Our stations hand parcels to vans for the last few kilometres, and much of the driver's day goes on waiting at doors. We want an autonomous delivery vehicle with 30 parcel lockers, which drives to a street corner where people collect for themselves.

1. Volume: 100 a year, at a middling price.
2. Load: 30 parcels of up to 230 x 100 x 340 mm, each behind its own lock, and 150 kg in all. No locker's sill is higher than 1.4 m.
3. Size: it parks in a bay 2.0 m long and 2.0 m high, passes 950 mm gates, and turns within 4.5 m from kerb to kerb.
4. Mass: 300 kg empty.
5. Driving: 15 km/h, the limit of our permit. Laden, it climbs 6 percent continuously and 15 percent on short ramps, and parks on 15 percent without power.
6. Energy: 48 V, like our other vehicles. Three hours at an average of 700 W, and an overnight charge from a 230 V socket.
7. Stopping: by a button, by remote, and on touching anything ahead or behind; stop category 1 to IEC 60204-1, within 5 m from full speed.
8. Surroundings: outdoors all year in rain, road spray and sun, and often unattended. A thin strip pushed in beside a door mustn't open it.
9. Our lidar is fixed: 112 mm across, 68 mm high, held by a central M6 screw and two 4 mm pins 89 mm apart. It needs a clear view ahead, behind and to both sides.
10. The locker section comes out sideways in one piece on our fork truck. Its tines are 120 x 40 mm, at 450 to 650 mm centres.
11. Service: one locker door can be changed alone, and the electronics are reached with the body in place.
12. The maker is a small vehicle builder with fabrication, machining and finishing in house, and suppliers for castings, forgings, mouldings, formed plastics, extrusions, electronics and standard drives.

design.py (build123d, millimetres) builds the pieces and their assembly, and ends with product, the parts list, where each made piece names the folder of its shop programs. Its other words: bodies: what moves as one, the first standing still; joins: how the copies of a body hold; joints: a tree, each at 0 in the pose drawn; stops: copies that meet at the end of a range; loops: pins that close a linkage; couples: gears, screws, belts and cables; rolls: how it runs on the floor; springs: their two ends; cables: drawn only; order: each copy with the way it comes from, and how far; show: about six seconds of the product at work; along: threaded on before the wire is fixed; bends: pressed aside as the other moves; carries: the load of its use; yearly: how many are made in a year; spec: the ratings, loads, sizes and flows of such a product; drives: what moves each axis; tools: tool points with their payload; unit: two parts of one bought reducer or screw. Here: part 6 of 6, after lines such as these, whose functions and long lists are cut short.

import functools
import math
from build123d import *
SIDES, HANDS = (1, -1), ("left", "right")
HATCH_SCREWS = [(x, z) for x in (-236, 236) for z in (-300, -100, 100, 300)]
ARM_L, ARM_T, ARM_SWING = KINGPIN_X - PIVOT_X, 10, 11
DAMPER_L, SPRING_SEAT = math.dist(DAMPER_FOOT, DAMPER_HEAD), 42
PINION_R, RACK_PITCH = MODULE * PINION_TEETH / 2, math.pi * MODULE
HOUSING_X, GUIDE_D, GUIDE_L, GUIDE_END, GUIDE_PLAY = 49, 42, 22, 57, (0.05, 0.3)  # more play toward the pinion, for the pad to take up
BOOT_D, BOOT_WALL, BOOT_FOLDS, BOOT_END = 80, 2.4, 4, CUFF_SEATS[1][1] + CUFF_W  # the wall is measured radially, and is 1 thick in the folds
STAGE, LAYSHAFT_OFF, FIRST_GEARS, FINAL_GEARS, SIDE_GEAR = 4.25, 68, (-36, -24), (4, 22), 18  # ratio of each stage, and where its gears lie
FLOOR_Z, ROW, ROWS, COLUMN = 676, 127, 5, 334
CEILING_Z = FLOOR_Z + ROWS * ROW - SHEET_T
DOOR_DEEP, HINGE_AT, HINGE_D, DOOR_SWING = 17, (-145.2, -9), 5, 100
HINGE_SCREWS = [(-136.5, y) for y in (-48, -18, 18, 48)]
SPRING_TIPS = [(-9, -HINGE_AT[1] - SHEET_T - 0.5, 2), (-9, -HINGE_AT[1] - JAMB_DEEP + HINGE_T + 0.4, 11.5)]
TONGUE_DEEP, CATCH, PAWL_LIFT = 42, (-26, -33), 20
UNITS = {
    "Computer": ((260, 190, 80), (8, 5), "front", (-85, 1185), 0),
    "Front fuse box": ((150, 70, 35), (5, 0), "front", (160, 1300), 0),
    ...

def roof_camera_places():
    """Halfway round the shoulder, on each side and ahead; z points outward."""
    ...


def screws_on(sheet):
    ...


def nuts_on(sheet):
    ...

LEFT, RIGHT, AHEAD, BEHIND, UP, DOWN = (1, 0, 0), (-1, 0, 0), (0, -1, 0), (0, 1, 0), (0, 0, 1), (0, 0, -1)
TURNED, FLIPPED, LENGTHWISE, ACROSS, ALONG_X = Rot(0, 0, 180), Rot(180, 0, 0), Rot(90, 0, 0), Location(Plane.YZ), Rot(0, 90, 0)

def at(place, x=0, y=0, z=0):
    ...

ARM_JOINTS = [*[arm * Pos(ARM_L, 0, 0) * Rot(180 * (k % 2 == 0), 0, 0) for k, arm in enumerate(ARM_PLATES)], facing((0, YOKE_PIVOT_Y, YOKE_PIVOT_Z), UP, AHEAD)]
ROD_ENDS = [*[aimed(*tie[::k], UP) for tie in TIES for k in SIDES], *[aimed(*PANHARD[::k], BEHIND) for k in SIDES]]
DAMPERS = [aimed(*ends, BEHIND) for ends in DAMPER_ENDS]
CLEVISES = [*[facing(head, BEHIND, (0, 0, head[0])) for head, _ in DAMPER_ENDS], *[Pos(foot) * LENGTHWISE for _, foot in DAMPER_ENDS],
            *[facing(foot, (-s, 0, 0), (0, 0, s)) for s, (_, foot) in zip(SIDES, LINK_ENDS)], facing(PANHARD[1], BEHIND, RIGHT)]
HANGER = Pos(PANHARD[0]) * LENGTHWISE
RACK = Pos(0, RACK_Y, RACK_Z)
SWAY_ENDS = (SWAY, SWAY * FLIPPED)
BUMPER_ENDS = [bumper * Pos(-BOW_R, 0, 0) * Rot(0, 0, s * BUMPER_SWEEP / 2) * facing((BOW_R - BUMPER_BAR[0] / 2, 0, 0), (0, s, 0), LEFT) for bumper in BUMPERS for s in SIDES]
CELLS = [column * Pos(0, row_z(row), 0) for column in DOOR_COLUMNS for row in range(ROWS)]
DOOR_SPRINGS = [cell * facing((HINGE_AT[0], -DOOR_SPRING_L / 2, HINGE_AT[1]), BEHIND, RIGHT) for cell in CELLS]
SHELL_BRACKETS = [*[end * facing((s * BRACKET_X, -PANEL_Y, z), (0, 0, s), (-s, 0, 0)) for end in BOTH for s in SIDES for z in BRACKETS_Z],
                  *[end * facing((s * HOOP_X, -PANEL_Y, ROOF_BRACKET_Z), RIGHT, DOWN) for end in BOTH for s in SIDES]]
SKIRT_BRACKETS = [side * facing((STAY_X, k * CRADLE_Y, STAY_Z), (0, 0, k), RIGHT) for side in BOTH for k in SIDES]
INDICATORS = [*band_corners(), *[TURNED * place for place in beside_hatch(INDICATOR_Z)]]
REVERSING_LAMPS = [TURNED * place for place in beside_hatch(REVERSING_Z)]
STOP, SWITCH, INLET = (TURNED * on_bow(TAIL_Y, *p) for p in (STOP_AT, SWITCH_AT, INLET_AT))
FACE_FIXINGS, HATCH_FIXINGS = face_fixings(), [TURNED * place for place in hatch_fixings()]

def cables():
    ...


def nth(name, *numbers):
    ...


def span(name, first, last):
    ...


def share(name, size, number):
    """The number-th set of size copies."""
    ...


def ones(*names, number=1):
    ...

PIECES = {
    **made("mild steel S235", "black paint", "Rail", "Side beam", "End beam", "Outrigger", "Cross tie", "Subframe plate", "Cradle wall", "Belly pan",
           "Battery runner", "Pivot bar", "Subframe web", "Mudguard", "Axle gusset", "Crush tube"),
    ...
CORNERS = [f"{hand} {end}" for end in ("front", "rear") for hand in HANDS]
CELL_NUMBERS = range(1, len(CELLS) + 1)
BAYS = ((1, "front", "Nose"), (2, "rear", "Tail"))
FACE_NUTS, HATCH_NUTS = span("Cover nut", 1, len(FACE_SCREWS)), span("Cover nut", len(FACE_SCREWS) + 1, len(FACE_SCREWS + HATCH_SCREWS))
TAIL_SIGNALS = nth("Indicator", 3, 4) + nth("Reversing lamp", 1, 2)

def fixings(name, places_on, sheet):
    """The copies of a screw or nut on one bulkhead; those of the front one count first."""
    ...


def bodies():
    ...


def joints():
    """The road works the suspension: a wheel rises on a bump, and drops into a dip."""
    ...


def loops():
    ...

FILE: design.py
def springs():
    road = [{"copy": f"Road spring-{n}", "from": [f"{corner} damper", at(damper, SPRING_SEAT)], "to": [f"{corner} damper rod", at(damper, DAMPER_L - SPRING_SEAT)]}
            for n, (corner, damper) in enumerate(zip(CORNERS, DAMPERS), 1)]
    doors = [{"copy": f"Door spring-{n}", "from": ["frame", at(place, *SPRING_TIPS[1])], "to": [f"door {n}", at(place, *SPRING_TIPS[0])]}
             for n, place in zip(CELL_NUMBERS, DOOR_SPRINGS)]
    # The rack's boots are bellows, tied to guide and stop collar, that fold without force
    boots = [{"copy": f"Rack boot-{n}", "from": ["frame", at(RACK, s * HOUSING_X)], "to": ["rack", at(RACK, s * BOOT_END)]} for n, s in enumerate(SIDES, 1)]
    return road + doors + boots


def onto(base, copies, how):
    return [[copy, base, how] for copy in copies]


def paired(first, second, how):
    return [[a, b, how] for a, b in zip(first, second)]

def joins():
    """Steel is MIG-welded and aluminium TIG-welded; plastics are bonded with an elastic adhesive; screws in tapped metal get thread lock."""
    # Bushes, bearings, dowels, keys, seals and clinch parts are drawn at their nominal sizes, without the catalogue's oversize
    made_fast = [
        *onto("Cradle wall-2", ["Pivot bar-1", *nth("Axle gusset", 1, 2), "Cross tie-1", *nth("Outrigger", 1, 3)], "weld"),
        *onto("Cradle wall-1", ["Cross tie-2", *nth("Outrigger", 2, 4)], "weld"),
        *onto("Belly pan-1", nth("Cradle wall", 1, 2) + nth("Battery runner", 1, 2), "weld"),
        *onto("Rail-1", nth("Panhard hanger", 1, 2), "weld"),
        *onto("Yoke tube-1", ["Yoke tongue-1", *nth("Trailing tube", 1, 2), *span("Lug", 17, 20)], "weld"),
        *onto("Trailing tube-2", share("Lug", 2, 11), "weld"),
        *onto("Mast column-1", ones("Mast deck", "Mast flange"), "weld"),
        *onto("Hoop-1", span("Pillar lug", 1, 4), "weld"),
        *onto("Front bulkhead-1", nth("Antenna shelf", 1, 2), "weld"),
        *onto("Cabinet floor-1", span("Partition", 1, 4) + nth("Fork pocket", 1, 2) + nth("Pocket roof", 1, 2), "weld"),
        *paired(nth("Pocket roof", 1, 2), nth("Fork pocket", 1, 2), "weld"),
        *onto("Cabinet ceiling-1", span("Partition", 1, 4), "weld"),
        *paired(span("Corner post", 1, 4), nth("Partition", 4, 1, 4, 1), "weld"),
        *onto("Sway bar-1", nth("Sway arm", 1, 2), "clamp"),
        *paired(span("Hinge pin", 1, len(CELLS)), span("Hinge", 1, len(CELLS)), "press"),
        *paired(nth("Stop block", 5, 6), nth("Partition", 1, 4), "weld"),
        *onto("Face frame-1", FACE_NUTS, "crimp"),
        *onto("Tail-1", HATCH_NUTS, "crimp"),
        *onto("Rack housing-1", [*nth("Rack guide", 1, 2), *nth("Pinion bearing outer", 1, 2), "End cap-1"], "press"),
        *onto("Pinion-1", nth("Pinion bearing inner", 1, 2), "press"),
        *onto("Rack-1", nth("Collar pin", 1, 2), "press"),
        *paired(span("Arm joint", 1, 5), [*span("Wishbone plate", 1, 4), "Yoke tongue-1"], "press"),
        ["Pinion key-1", "Reducer output-1", "press"],
        # Each motor's shaft slides into its gearbox and drives it by a flat
        *paired(ones("Servo rotor", "Motor rotor"), ones("Reducer input", "Transaxle input"), "press"),
        *paired(nth("Grommet", 1, 2), nth("Cradle wall", 1, 2), "press"),  # a grommet's lips spring over the sheet
        *onto("Tail floor-1", nth("Strap nut", 1, 2), "press"),
        ["Backup tray-1", "Tail floor-1", "weld"], ["Backup plug-1", "Backup battery-1", "press"], ["Strap pad-1", "Backup strap-1", "glue"],
        ["Earth stud-1", "Rear bulkhead-1", "press"],
        *onto("Lidar seat-1", nth("Dowel", 1, 2), "press"),
        *onto("Cabinet ceiling-1", span("Standoff", 1, 12) + span("Lead grommet", 1, 6), "press"),
        *paired(span("Bracket nut", 1, 20), span("Shell bracket", 1, 20), "press"),
        *paired(span("Bracket pad", 1, 20), span("Shell bracket", 1, 20), "glue"),
        *onto("Nose-1", [*ones("Frame bead", "Slot floor", "Slot roof"), *nth("Band bead", 1, 2), *nth("Sonar", 3, 4)], "glue"),
        *onto("Scanner shade-1", ones("Slot floor", "Slot roof"), "glue"),
        *onto("Slot back-1", ones("Slot floor", "Slot roof"), "glue"),
        *onto("Face frame-1", ones("Frame bead", "Face seal"), "glue"),
        ["Louvre-1", "Hatch-1", "glue"],
        *onto("Lamp band-1", nth("Band bead", 1, 2) + nth("Headlamp", 1, 2) + nth("Indicator", 1, 2) + nth("Sonar", 1, 2), "glue"),
        *onto("Tail-1", [*ones("Rear camera", "Hatch seal"), *span("Sonar", 5, 8), *TAIL_SIGNALS], "glue"),
        *onto("Roof-1", [*span("Bracket pad", 13, 16), *span("Roof camera", 1, 3), *ones("Nose seal", "Tail seal"), *nth("Eave flap", 1, 2)], "glue"),
        *paired(ones("Front gland", "Rear gland", "Subframe gland", "Roof gland", "Loom hanger"),
                [*nth("Cradle wall", 1, 2), "Subframe plate-1", "Front bulkhead-1", "End beam-2"], "glue"),
        *paired(span("Door gasket", 1, len(CELLS)), span("Door", 1, len(CELLS)), "glue"),
    ]
    for n in (1, 2, 3):
        column = [f"Spine-{n}", *share("Shelf", 2 * (ROWS - 1), n)]
        for side, k in enumerate((n, 7 - n)):
            made_fast += [*onto(f"Partition-{n + side}", [*column, f"Hinge post-{k}", *ones("Jamb", "Lock duct", number=7 - k)], "weld"),
                          *onto(f"Hinge post-{k}", [f"Jamb-{k}", *share("Shelf", ROWS - 1, 2 * n - 1 + side)], "weld")]
    for n, sheet, end in BAYS:
        bulkhead_name, shell, floor = ones(f"{sheet.title()} bulkhead", end, f"{end} floor")
        made_fast += [
            *onto(bulkhead_name, [floor, *share("Bay gusset", 2, n)], "weld"),
            *onto(floor, share("Bay gusset", 2, n), "weld"),
            *onto(bulkhead_name, fixings("Unit nut", nuts_on, sheet), "press"),
            *onto(bulkhead_name, share("Side seal", 2, n), "glue"),
            *onto(floor, ones(f"{end} floor seal", f"{end} gland"), "glue"),
            *onto("Tail-1", ones("Tail lamp", "Tail lens", "Reflector", number=n), "glue"),
            *onto(f"Rail-{n}", [*[c for name in ("End beam", "Cross tie", "Subframe plate") for c in nth(name, 1, 2)], *share("Outrigger", 2, n),
                                *share("Lug", 2, n), *share("Lug", 2, n + 2)], "weld"),
            *onto(f"Side beam-{n}", nth("End beam", 1, 2) + share("Outrigger", 2, n) + share("Crush tube", 2, n), "weld"),
            *onto(f"Axle gusset-{n}", [f"Rail-{n}", "Pivot bar-1"], "weld"),
            *onto(f"Subframe web-{n}", nth("Subframe plate", 1, 2), "weld"),
            *onto(f"End beam-{n}", share("Mudguard", 2, n), "weld"),
            *onto(f"Front carrier-{n}", ones("Subframe plate", "Bumper bar"), "weld"),
            *onto(f"Rear carrier-{n}", [f"Rail-{n}", *ones("End beam", "Bumper bar", number=2)], "weld"),
            *onto(f"Wishbone plate-{2 * n}", share("Lug", 2, 4 + n), "weld"),
            *onto(f"Trailing tube-{n}", share("Lug", 2, 6 + n) + share("Crush tube", 2, 2 + n), "weld"),
            *onto(f"Hoop-{n}", [bulkhead_name, f"Bay guide-{n}", *share("Stop block", 2, n), *share("Hoop foot", 2, n), *nth("Roof rail", 1, 2)], "weld"),
            [f"Roof rail-{n}", "Mast deck-1", "weld"],
            *onto(f"Fascia-{n}", nth("Partition", 2, 3), "weld"),
            *paired(ones("Stub axle", "Sway bush", "Axle bearing inner", number=n), ones("Upright", "Axle gusset", "Half shaft", number=n), "press"),
            *onto(f"Front hub-{n}", [f"Hub bearing outer-{n}", *share("Wheel stud", 4, n)], "press"),
            *onto(f"Rear hub-{n}", share("Wheel stud", 4, n + 2), "press"),
            *onto("Transaxle case-1", ones("Axle bearing outer", "Shaft seal", number=n), "press"),
            *onto(f"Side beam-{n}", share("Skirt nut", 2, n), "crimp"),
            *onto(f"End beam-{n}", nth("Hoop nut", *range(3 - n, 9, 2)), "crimp"),
            *onto(f"Fork pocket-{n}", share("Cabinet nut", 2, n), "crimp"),
            *paired(ones("Contact edge", "Gutter", number=n), ones("Bumper bar", "Fascia", number=n), "glue"),
            *onto(shell, share("Bracket pad", 6, n) + share("End flap", 2, n) + ones("Screen", "Keypad", "Notice plate", "Number plate", number=n), "glue"),
            *onto(f"Skirt-{n}", share("Bracket pad", 2, 8 + n), "glue"),
            *paired(ones("Inner boot clamp", "Outer boot clamp", number=n), ones("Rack boot", "Stop collar", number=n), "clamp"),
            *onto(f"Bumper bar-{n}", share("Bumper plug", 2, n), "press"),
        ]
    for n in (1, 2, 3, 4):
        made_fast += [[f"Pivot sleeve-{n}", f"Wishbone plate-{n}", "weld"],
                      *onto(f"Pivot sleeve-{n}", share("Pivot bush", 2, n), "press"),
                      [f"Tyre-{n}", f"Rim-{n}", "press"],  # air seats its beads, and the valve is left out
                      [f"Clip ring-{n}", f"Rim-{n}", "snap"],
                      *onto(f"Wheel cover-{n}", ones("Cover disc", "Clip ring", number=n), "glue")]
    return made_fast


def put(copies, way=UP, travel=60):
    return {"put": [copies] if isinstance(copies, str) else copies, "from": [round(v, 5) for v in way], "travel": travel}


def thread_in(copies, *legs):
    """A way in of several (way, travel), from the place outward."""
    return {"put": copies, "path": [list(Vector(way) * travel) for way, travel in legs]}


def in_turn(names, way=UP, travel=60):
    return [put(name, way, travel) for name in names]


def square_on(copies, places, travel=30):
    """Each copy goes in along its own axis."""
    return [put(copy, place.z_axis.direction, travel) for copy, place in zip(copies, places)]


def group(name, steps, way=UP, travel=100):
    """What is built aside, and then put in as one."""
    return [{"group": name, "steps": steps}, put(f"@{name}", way, travel)]


def screw_in_rod_end(n):
    out = -ROD_ENDS[n - 1].x_axis.direction
    return group(f"rod end {n}", [put(ones("Rod end", "Rod end ball", number=n)), put(f"Rod end nut-{n}", -out, 42)], out, 34)


def press_in_joint(n):
    closed_end = ARM_JOINTS[n - 1].z_axis.direction
    return [put(ones("Arm joint", "Arm joint ball", number=n), -closed_end, 30), put(f"Arm joint circlip-{n}", closed_end, 20)]


def bolt_clevis(n):
    head = [*CLEVISES, HANGER][n - 1].z_axis.direction
    return [put(f"Clevis bolt-{n}", head, 52), put(f"Clevis nut-{n}", -head, 16.5)]


def units_on(sheet):
    return ones(*[name for name in UNITS if UNITS[name][2] == sheet and "cylinder" not in name])


OUTWARD = {1: Vector(LEFT), 2: Vector(RIGHT)}
ENDWARD = {1: Vector(AHEAD), 2: Vector(BEHIND)}


def frame_steps():
    steps = [put("Rail-1"), put(nth("Cross tie", 1, 2), RIGHT), put("Rail-2", RIGHT)]
    for n, out in OUTWARD.items():
        steps += [put(share("Lug", 2, n) + share("Lug", 2, n + 2), out), put(share("Outrigger", 2, n), out), put(f"Side beam-{n}", out)]
    steps += [put(nth("Subframe plate", 1, 2) + nth("Panhard hanger", 1, 2), DOWN), put(nth("Subframe web", 1, 2), DOWN, 380)]
    for n, out in ENDWARD.items():
        steps += [put(f"End beam-{n}", out), put(share("Mudguard", 2, n), out), put(f"Cradle wall-{n}", DOWN)]
    steps += [*group("belly pan", in_turn(["Belly pan-1", nth("Battery runner", 1, 2)]), DOWN),
              *in_turn(["Pivot bar-1", nth("Axle gusset", 1, 2), nth("Rear carrier", 1, 2)], BEHIND), put(nth("Front carrier", 1, 2), AHEAD),
              *[put(f"Bumper bar-{n}", out) for n, out in ENDWARD.items()], put(span("Crush tube", 1, 4)), put(span("Hoop nut", 1, 8))]
    return steps + [put([*share("Skirt nut", 2, n), f"Sway bush-{n}"], out) for n, out in OUTWARD.items()]


def hub_steps(n, out):
    return [put(share("Wheel stud", 4, n), -out), put(f"Brake disc-{n}", -out), put(share("Disc screw", 4, n), -out)]


def steering_gear_steps():
    lower, upper = (ones("Pinion bearing inner", "Pinion bearing outer", number=n) for n in (1, 2))
    steps = [put("Rack housing-1"), put(lower, UP, 80), *[put(f"Rack guide-{n}", out) for n, out in OUTWARD.items()], put("Rack-1", LEFT, 220),
             *in_turn(["Pinion-1", upper], UP, 80), put("End cap-1", DOWN), *in_turn(ones("Rack pad", "Pad spring", "Pad plug"), AHEAD)]
    for n, out in OUTWARD.items():
        steps += [put(f"Stop collar-{n}", out), put(f"Collar pin-{n}"), *in_turn(ones("Inner boot clamp", "Rack boot", "Outer boot clamp", number=n), out, 110)]
    return steps + [*group("reducer", [put(ones("Reducer case", "Reducer output", "Reducer input")), put("Pinion key-1", AHEAD)]),
                    *in_turn([span("Servo screw", 1, 4), ones("Servo stator", "Servo rotor"), span("Servo screw", 5, 8)], UP, 40)]


def front_axle_steps():
    steps = [*group("steering gear", steering_gear_steps(), DOWN, 385), put(span("Housing bolt", 1, 4), AHEAD)]
    for n, out in OUTWARD.items():
        steps += [*group(f"tie rod {n}", [put(f"Tie rod-{n}"), *screw_in_rod_end(2 * n - 1), *screw_in_rod_end(2 * n)], out, 220), put(f"Rod end bolt-{2 * n - 1}")]
        corner = [put(f"Upright-{n}"), put(f"Stub axle-{n}", -out, 150)]
        for k, way in ((2 * n - 1, DOWN), (2 * n, UP)):
            corner += group(f"wishbone {k}", [
                *in_turn(ones("Pivot sleeve", "Wishbone plate", number=k), out), *([put(share("Lug", 2, 4 + n))] if k == 2 * n else []),
                put(f"Pivot bush-{2 * k - 1}", ENDWARD[n]), put(f"Pivot bush-{2 * k}", -ENDWARD[n]), put(f"Pivot spindle-{k}", AHEAD, 170), *press_in_joint(k)], way, 30)
        bearing = [ones("Hub bearing inner", "Hub bearing outer", number=n), f"Bearing circlip-{n}"]
        steps += [
            *group(f"corner {n}", corner, out, 200), put(nth("Pivot bolt", 4 * n - 3, 4 * n - 1), ENDWARD[n]), put(nth("Pivot bolt", 4 * n - 2, 4 * n), -ENDWARD[n]),
            put(f"Rod end bolt-{2 * n}"), *fit_damper(n, out + Vector(UP) / 4), put(f"Stub collar-{n}", out, 110),
            *group(f"hub {n}", [put(f"Front hub-{n}"), *in_turn(bearing, -out), *hub_steps(n, out)], out),
            *in_turn(ones("Hub washer", "Hub nut", number=n), out), put(f"Front caliper-{n}", BEHIND), put(share("Front caliper bolt", 2, n), -out)]
    return steps


def fit_damper(n, out):
    return [put(ones("Damper body", "Damper rod", "Road spring", number=n) + nth("Damper ball", n, n + 4), out.normalized()), *bolt_clevis(n), *bolt_clevis(n + 4)]


def rear_axle_steps():
    axle = [put(ones("Transaxle case", "Transaxle input", "Layshaft", "Differential") + nth("Half shaft", 1, 2)),
            thread_in(ones("Motor stator", "Motor rotor"), (LEFT, 41), (BEHIND, 200)), put(span("Motor bolt", 1, 4), LEFT, 380)]
    for n, out in OUTWARD.items():
        axle += [*in_turn([ones("Axle bearing inner", "Axle bearing outer", number=n), f"Bearing circlip-{n + 2}", *ones("Seal sleeve", "Shaft seal", number=n)], out, 120),
                 *group(f"hub {n + 2}", [put(f"Rear hub-{n}"), *hub_steps(n + 2, out)], out), *in_turn(ones("Hub washer", "Hub nut", number=n + 2), out),
                 put(f"Rear caliper-{n}", BEHIND), put(share("Rear caliper bolt", 2, n), -out, 27)]
    yoke = [put("Yoke tube-1"), put(nth("Trailing tube", 1, 2), BEHIND), put("Yoke tongue-1", DOWN),
            put(span("Lug", 13, 22) + span("Crush tube", 5, 8)), *press_in_joint(5)]
    axle += [*group("yoke", yoke), put(span("Axle bolt", 1, 4))]
    steps = [{"group": "rear axle", "steps": axle}, thread_in(["@rear axle"], (UP, 20), (BEHIND, 46), (DOWN, 280)), put("Sway bar-1", LEFT, 320),
             *group("panhard rod", [put("Panhard rod-1"), *screw_in_rod_end(5), *screw_in_rod_end(6)], UP, 60), *bolt_clevis(11), *bolt_clevis(12)]
    for n, out in OUTWARD.items():
        steps += [put(f"Sway arm-{n}", out), put(f"Sway screw-{n}", SWAY_ENDS[n - 1].y_axis.direction, 40),
                  put([f"Drop link-{n}", *nth("Link ball", n, n + 2)], UP, 40), put(f"Link bolt-{n}", out), *bolt_clevis(8 + n), *fit_damper(n + 2, out)]
    return steps


def supply_steps():
    return [put("Battery-1", LEFT, 700), *in_turn([span("Battery washer", 1, 4), span("Battery bolt", 1, 4)], DOWN),
            put(ones("Front gland", "Subframe gland", "Loom hanger", "Grommet"), AHEAD), put(["Rear gland-1", "Grommet-2"], BEHIND, 15),
            *[put(f"Contact edge-{n}", out) for n, out in ENDWARD.items()], *square_on(span("Bumper plug", 1, 4), BUMPER_ENDS)]


def cage_steps():
    cage = [put("Hoop-1"), put(nth("Roof rail", 1, 2)), put("Hoop-2", DOWN), put(span("Hoop foot", 1, 4), DOWN),
            *group("front bulkhead", [put("Front bulkhead-1"), put(fixings("Unit nut", nuts_on, "front"), BEHIND)], AHEAD), put(span("Pillar lug", 1, 4), BEHIND),
            *group("rear bulkhead", [put("Rear bulkhead-1"), put([*fixings("Unit nut", nuts_on, "rear"), "Earth stud-1"], AHEAD)], BEHIND),
            put(["Nose floor-1", *nth("Antenna shelf", 1, 2)], AHEAD), *group("tail floor", [put("Tail floor-1"), put(nth("Strap nut", 1, 2), DOWN), put("Backup tray-1")], BEHIND),
            *in_turn([span("Bay gusset", 1, 4), *ones("Mast deck", "Mast column", "Mast flange")]),
            *[put([f"Bay guide-{n}", *share("Stop block", 2, n)], -end) for n, end in ENDWARD.items()]]
    brake = [put(ones("Brake cylinder case", "Brake plunger")), put(ones("Master cylinder", "Master piston"), RIGHT),
             thread_in(nth("Master bolt", 1, 2), (RIGHT, 22), (AHEAD, 80))]
    steps = [*group("cage", cage),
             *[thread_in(nth(name, *range(3 - n, 9, 2)), (UP, 40), (-end, 120)) for name in ("Hoop washer", "Hoop bolt") for n, end in ENDWARD.items()],
             put(nth("Antenna", 1, 2)), put([*nth("Antenna screw", 1, 2), "Horn-1"], DOWN), put("Horn screw-1"), *group("brake unit", brake, AHEAD)]
    for n, sheet, end in BAYS:
        steps += [put(f"{end} gland-1", UP, 20), put(f"{end} floor seal-1", ENDWARD[n], 300), put(share("Side seal", 2, n), -ENDWARD[n], 20),
                  *in_turn([[*units_on(sheet), f"Fan-{n}"], fixings("Unit screw", screws_on, sheet) + share("Fan screw", 4, n)], ENDWARD[n], 120)]
    return [*steps, put("Docking plug-1", BEHIND, 120), put(ones("Docking plug nut", "Roof gland"), AHEAD), *in_turn(ones("Earth washer", "Earth lug", "Earth nut"), BEHIND),
            thread_in(["Backup battery-1"], (UP, 30), (BEHIND, 200)), put("Backup plug-1", UP, 20),
            *group("strap", [put("Backup strap-1"), put("Strap pad-1", DOWN, 110)], UP, 110), put(nth("Strap screw", 1, 2)),
            put(span("Display pillar", 1, 4), AHEAD), put(span("Pillar bolt", 1, 4), BEHIND, 120)]


def gun_on(*beads):
    return {"put": list(beads), "in_place": "poured"}


def fit_bracket(n, way):
    nut_side = (SHELL_BRACKETS + SKIRT_BRACKETS)[n - 1].y_axis.direction
    return [gun_on(f"Bracket pad-{n}"), *group(f"bracket {n}", [put(f"Shell bracket-{n}"), put(f"Bracket nut-{n}", nut_side, 10)], way, 45)]


def shell_fittings(n):
    """What nose and tail have alike."""
    steps = [step for k in range(6 * n - 5, 6 * n + 1) for step in fit_bracket(k, -ENDWARD[n])]
    return steps + [put(share("End flap", 2, n), -ENDWARD[n]), put(f"Number plate-{n}", ENDWARD[n]), put([f"Notice plate-{n}", f"Sonar-{2 * n + 1}"], OUTWARD[n]),
                    put([*ones("Screen", "Screen glass", "Keypad", number=n), f"Sonar-{2 * n + 2}"], -OUTWARD[n])]


def body_steps():
    slot = [put("Slot floor-1"), put("Scanner-1", DOWN), *in_turn([span("Scanner screw", 1, 4), ones("Slot back", "Scanner shade"), "Slot roof-1"])]
    nose = [put("Nose-1"), gun_on("Frame bead-1", *nth("Band bead", 1, 2)), put(ones("Face frame", "Lamp band"), BEHIND, 330), *group("scanner slot", slot, BEHIND, 360),
            put(["Face seal-1", *nth("Headlamp", 1, 2), *nth("Sonar", 1, 2)], AHEAD, 140),
            *square_on(FACE_NUTS + nth("Indicator", 1, 2), FACE_FIXINGS + INDICATORS[:2]), *shell_fittings(1)]
    fittings = ("Stop button", "Master switch", "Charge inlet")
    tail = [put("Tail-1"), put([*ones("Rear camera", "Hatch seal"), *nth("Reflector", 1, 2), *nth("Sonar", 7, 8)], BEHIND),
            put(nth("Tail lens", 1, 2), BEHIND, 120), put(nth("Tail lamp", 1, 2), AHEAD, 260),
            *square_on(HATCH_NUTS + TAIL_SIGNALS + ones(*fittings), [*HATCH_FIXINGS, *INDICATORS[2:], *REVERSING_LAMPS, STOP, SWITCH, INLET], 60),
            *square_on([f"{name} nut-1" for name in fittings], [place * FLIPPED for place in (STOP, SWITCH, INLET)], 60), *shell_fittings(2)]
    roof = [put("Roof-1"), *[step for k in range(13, 17) for step in fit_bracket(k, DOWN)], *square_on(span("Roof camera", 1, 3), roof_camera_places()),
            *in_turn([ones("Nose seal", "Tail seal"), nth("Eave flap", 1, 2)], DOWN)]
    head = [*in_turn(["Lidar seat-1", nth("Dowel", 1, 2), "Lidar-1"]), put("Lidar screw-1", DOWN)]
    displays = [put("Display carrier-1"), put([*units_on("face"), "Front camera-1", *nth("Eye lamp", 1, 2)], AHEAD),
                put(span("Carrier screw", 1, len(screws_on("face"))), BEHIND)]
    # The leads of nose, roof and tail are plugged through the open face and hatch.
    return [*group("nose", nose, AHEAD, 400), put(span("Bracket screw", 1, 6), BEHIND), *group("tail", tail, BEHIND, 320), put(span("Bracket screw", 7, 12), AHEAD),
            *group("roof", roof, UP, 220), *[thread_in(share("Bracket screw", 2, 6 + n), (-end, 75), (DOWN, 200), (LEFT, 800)) for n, end in ENDWARD.items()],
            *in_turn(["Mast base-1", ["Mast tube-1", *span("Mast post", 1, 4)]]), *group("lidar head", head),
            *in_turn([span("Mast bolt", 1, 4), span("Hat post", 1, 4), "Lidar hat-1", span("Hat screw", 1, 4)], UP, 120),
            *group("displays", displays, AHEAD), *in_turn([span("Pillar screw", 1, 4), "Face-1"], AHEAD, 140), *square_on(span("Face screw", 1, 6), FACE_FIXINGS),
            *group("hatch", [put("Hatch-1"), put("Louvre-1", BEHIND)], BEHIND), *square_on(span("Hatch screw", 1, len(HATCH_SCREWS)), HATCH_FIXINGS)]


def hang_door(k, out, hinge_side):
    """From the bottom row up, as each pin drops in from above the top row."""
    door = group(f"door {k}", [put(f"Door-{k}"), put(f"Striker-{k}", -out, 20), put(f"Striker screw-{k}", -hinge_side, 20), put(f"Door gasket-{k}", -out, 20)], out, 80)
    door[-1]["aside"] = {f"Lock pawl-{k}": [0, 0, 7]}  # the striker's ramp lifts the pawl
    return [*in_turn([ones("Hinge", "Door spring", number=k), share("Hinge screw", len(HINGE_SCREWS), k)], out, 30), *door,
            put(f"Hinge pin-{k}", UP, ROW * (ROWS - (k - 1) % ROWS) + 100)]


def cabinet_steps():
    steps = [put("Partition-1")]
    for n in (1, 2, 3):
        steps += in_turn([[f"Spine-{n}", *share("Shelf", 2 * (ROWS - 1), n)], f"Partition-{n + 1}"], BEHIND)
    steps += [put("Cabinet floor-1", DOWN), put(span("Lock duct", 1, 6), UP, CEILING_Z - FLOOR_Z + 10)]
    for n in (1, 2):
        steps += group(f"pocket {n}", in_turn(ones("Fork pocket", "Pocket roof", number=n)), DOWN)
    steps += [put("Cabinet ceiling-1"), *[put(f"Stop block-{4 + n}", end) for n, end in ENDWARD.items()],
              *[put(share("Corner post", 2, n), out) for n, out in OUTWARD.items()], put(span("Cabinet nut", 1, 4) + span("Standoff", 1, 12), DOWN)]
    for n, out in OUTWARD.items():
        steps += in_turn([share("Hinge post", 3, n), share("Jamb", 3, n), f"Fascia-{n}", share("Corner plate", 4, n), share("Fascia screw", 4, n)], out)
    for n, out in OUTWARD.items():
        cells = len(CELLS) // 2
        steps += [put(f"Gutter-{n}", out), thread_in(share("Lock case", cells, n) + share("Lock pawl", cells, n), (ENDWARD[n], 50), (out, 100)),
                  put(share("Lock screw", 2 * cells, n), out, 40)]
        for k in range(cells * (n - 1) + 1, cells * n + 1):
            steps += hang_door(k, out, ENDWARD[n])
    lid = [put("Cabinet lid-1"), put("Docking pad-1", AHEAD), put("Docking pad nut-1", BEHIND)]
    return steps + [*in_turn([span("Lead grommet", 1, 6), nth("Lock board", 1, 2), span("Board screw", 1, 12)]), *group("lid", lid, UP, 130), put(span("Lid screw", 1, 4))]


def last_steps():
    steps = group("cabinet", cabinet_steps(), LEFT, 850)
    for n, out in OUTWARD.items():
        steps += [thread_in(share("Cabinet bolt", 2, n), (DOWN, 60), (out, 100)),
                  *group(f"skirt {n}", [put(f"Skirt-{n}"), *fit_bracket(15 + 2 * n, -out), *fit_bracket(16 + 2 * n, -out)], out),
                  *in_turn([f"Skirt insert-{n}", share("Skirt sleeve", 2, n), share("Skirt screw", 2, n)], out),
                  put(f"Bracket screw-{15 + 2 * n}", -ENDWARD[n], 20), put(f"Bracket screw-{16 + 2 * n}", ENDWARD[n], 20)]
    for n in (1, 2, 3, 4):
        out = OUTWARD[2 - n % 2]
        steps += [*group(f"wheel {n}", [put(f"Rim-{n}"), put(f"Tyre-{n}", out, 150)], out, 160), put(share("Wheel nut", 4, n), out),
                  *group(f"cover {n}", in_turn(ones("Clip ring", "Wheel cover", "Cover disc", number=n), out), out)]
    return steps


def drives():
    locks = [{"joint": f"pawl {n}", "by": ones("Lock case", "Lock pawl", number=n), "rated": 0.05, "peak": 0.15, "speed": 500} for n in CELL_NUMBERS]
    # The discs stop the vehicle. At rest, spring-applied brakes hold the axle with 290 N m and the steering pinion with 39.
    return [{"joint": "traction", "by": ones("Motor stator", "Motor rotor"), "rated": 114, "peak": 244, "speed": 970, "brake": True},
            {"joint": "steering", "by": ones("Servo stator", "Servo rotor"), "rated": 18, "peak": 54, "speed": 180, "brake": True},
            {"joint": "brake", "by": ones("Brake cylinder case", "Brake plunger"), "rated": 1000, "peak": 1500, "speed": 140}, *locks]


def delivery(cells, pawl, door):
    return {name: value for n in cells for name, value in ((f"pawl {n}", pawl), (f"door {n}", door))}


SHOWN_CELLS = (4, 7, 15, 19, 28)

product = {
    "name": "Autonomous delivery vehicle with 30 parcel lockers",
    "yearly": 100,
    "pieces": PIECES,
    "bodies": bodies(),
    "joins": joins(),
    "joints": joints(),
    "loops": loops(),
    "stops": [*[{"joint": f"{hand} suspension", "at": k * ARM_SWING, "between": ones("Damper rod", "Damper body", number=n)}
                for n, hand in enumerate(HANDS, 1) for k in SIDES],
              *[{"joint": f"door {n}", "at": DOOR_SWING, "between": [f"Door-{n}", f"Hinge post-{1 + (n - 1) // ROWS}"]} for n in CELL_NUMBERS]],
    "couples": [{"follows": "rack", "drive": "steering", "ratio": math.radians(PINION_R), "between": ones("Rack", "Pinion")},
                {"follows": "servo rotor", "drive": "steering", "ratio": 30, "between": ones("Reducer input", "Reducer output"), "unit": True},
                {"follows": "layshaft", "drive": "traction", "ratio": -STAGE, "between": ones("Layshaft", "Differential"), "unit": True},
                {"follows": "motor rotor", "drive": "layshaft", "ratio": -STAGE, "between": ones("Transaxle input", "Layshaft"), "unit": True},
                # Straight ahead; in a bend the differential lets one wheel gain what the other loses
                *[{"follows": f"{hand} rear wheel", "drive": "traction", "ratio": 1, "between": [f"Half shaft-{n}", "Differential-1"], "unit": True}
                  for n, hand in enumerate(HANDS, 1)]],
    "springs": springs(),
    # A boot is folded by the rack, just ahead of its rod end
    "bends": [["Rack boot-1", "Rod end-1"], ["Rack boot-2", "Rod end-3"]],
    # Both rear wheels drive
    "rolls": {"along": AHEAD, "wheels": [[f"{corner} wheel", f"Tyre-{n}"] for n, corner in enumerate(CORNERS, 1)], "driven_by": "left rear wheel"},
    "drives": drives(),
    "tools": [{"on": "Cabinet floor-1", "at": [0, 0, FLOOR_Z], "payload_kg": 150}],
    "carries": [{"on": ["Cabinet floor-1", *span("Shelf", 1, 24)], "newtons": 1500}],
    # Rails. 48 V, 80 A: battery (own fuse) > master switch > power box (main fuse) > precharge and contactor > traction controller (52 A from the
    #   battery, 100 A to the motor) and steering servo (13 A at peak, 15 A fuse). Ahead of the contactor branch off the brake cylinder (10 A, 15 A fuse),
    #   the converter (11 A, 15 A fuse) and the charger (15 A in 4 mm2, 20 A fuse).
    # 230 V, 4 A: fused inlet > charger; the inlet's earth pin goes by 4 mm2 to a stud of its own on the rear bulkhead.
    # 12 V, 40 A, of which 25 are used: converter, and backup battery (40 A fuse) by the master switch's second pole > chassis controller's fused outputs >
    #   front fuse box (20 A in 4 mm2, 30 A fuse), tail junction box (3 A, 5 A fuse), front sonars (0.2 A); its spare socket is the workshop's.
    #   Front fuse box > computer with cameras, navigation, terminal and fan (9.5 A, 15 A fuse), display controller (5.5 A, 10 A fuse),
    #   Ethernet switch with lidar, scanner and router (2 A, 5 A fuse), lock boards (3 A, 5 A fuse).
    # Traction motor, its encoder and its brake's coil (0.6 A): traction controller, by three cables. Steering servo with its brake, and brake cylinder, with
    #   their encoders: own drivers, CAN in the power cable. Service brakes: master cylinder and four hoses; its pressure sensor: chassis controller.
    #   CAN joins the chassis controller to computer, power box, traction controller and tail junction box. What hangs under the floors is bought sealed.
    # Stop button, remote stop and both contact edges: safety relay in the power box, stop category 1 (IEC 60204-1). At once it takes the torque off
    #   traction by a wire of its own and calls the service brakes, which stop the vehicle in 1.6 s at 0.3 g while the steering stays powered. After 2 s it
    #   opens the contactor, which cuts both drives, and their brakes fall on. If the battery drops out, the converter feeds 48 V back from the
    #   backup battery for the same stop.
    # Locks and door switches: lock boards, on RS-485 from the computer through the docking plug. Antennas: navigation unit.
    # Computer, lidar, scanner, router, and the tail junction box with the video of the tail's cameras: Ethernet switch.
    # Front and roof cameras, terminal and fan: computer. Text, eyes, headlamps, front indicators, horn: display controller.
    # Rear camera, terminal, fan, sonars, tail and stop lamps, rear indicators, reversing lamps: tail junction box.
    "cables": cables(),
    "order": [*frame_steps(), *front_axle_steps(), *rear_axle_steps(), *supply_steps(), *cage_steps(), *body_steps(), *last_steps()],
    "show": [
        {"light": True, "seconds": 0.3},
        {"move": {"traction": 210}, "seconds": 1.5},
        {"move": {"left suspension": 8, "right suspension": 8}, "seconds": 0.3},
        {"move": {"left suspension": 0, "right suspension": 0, "rear axle.lean": -5, "rear axle.tilt": 0}, "seconds": 0.3},
        {"move": {"rear axle.lean": 0, "steering": 140}, "seconds": 0.8},
        {"move": {"steering": -100}, "seconds": 1.4},
        {"move": {"steering": 0, "brake": 24}, "seconds": 0.6},
        {"move": delivery(SHOWN_CELLS, PAWL_LIFT, 0), "seconds": 0.2},
        {"move": delivery(SHOWN_CELLS, PAWL_LIFT, 95), "seconds": 1},
        {"move": delivery(SHOWN_CELLS, PAWL_LIFT, 0), "seconds": 1},
        {"move": delivery(SHOWN_CELLS, 0, 0) | {"brake": 0}, "seconds": 0.2},
    ],
    "spec": {"grams": 300000, "volts": 48, "watts": 700, "run_hours": 3, "use": "vehicle, outdoor"},
}
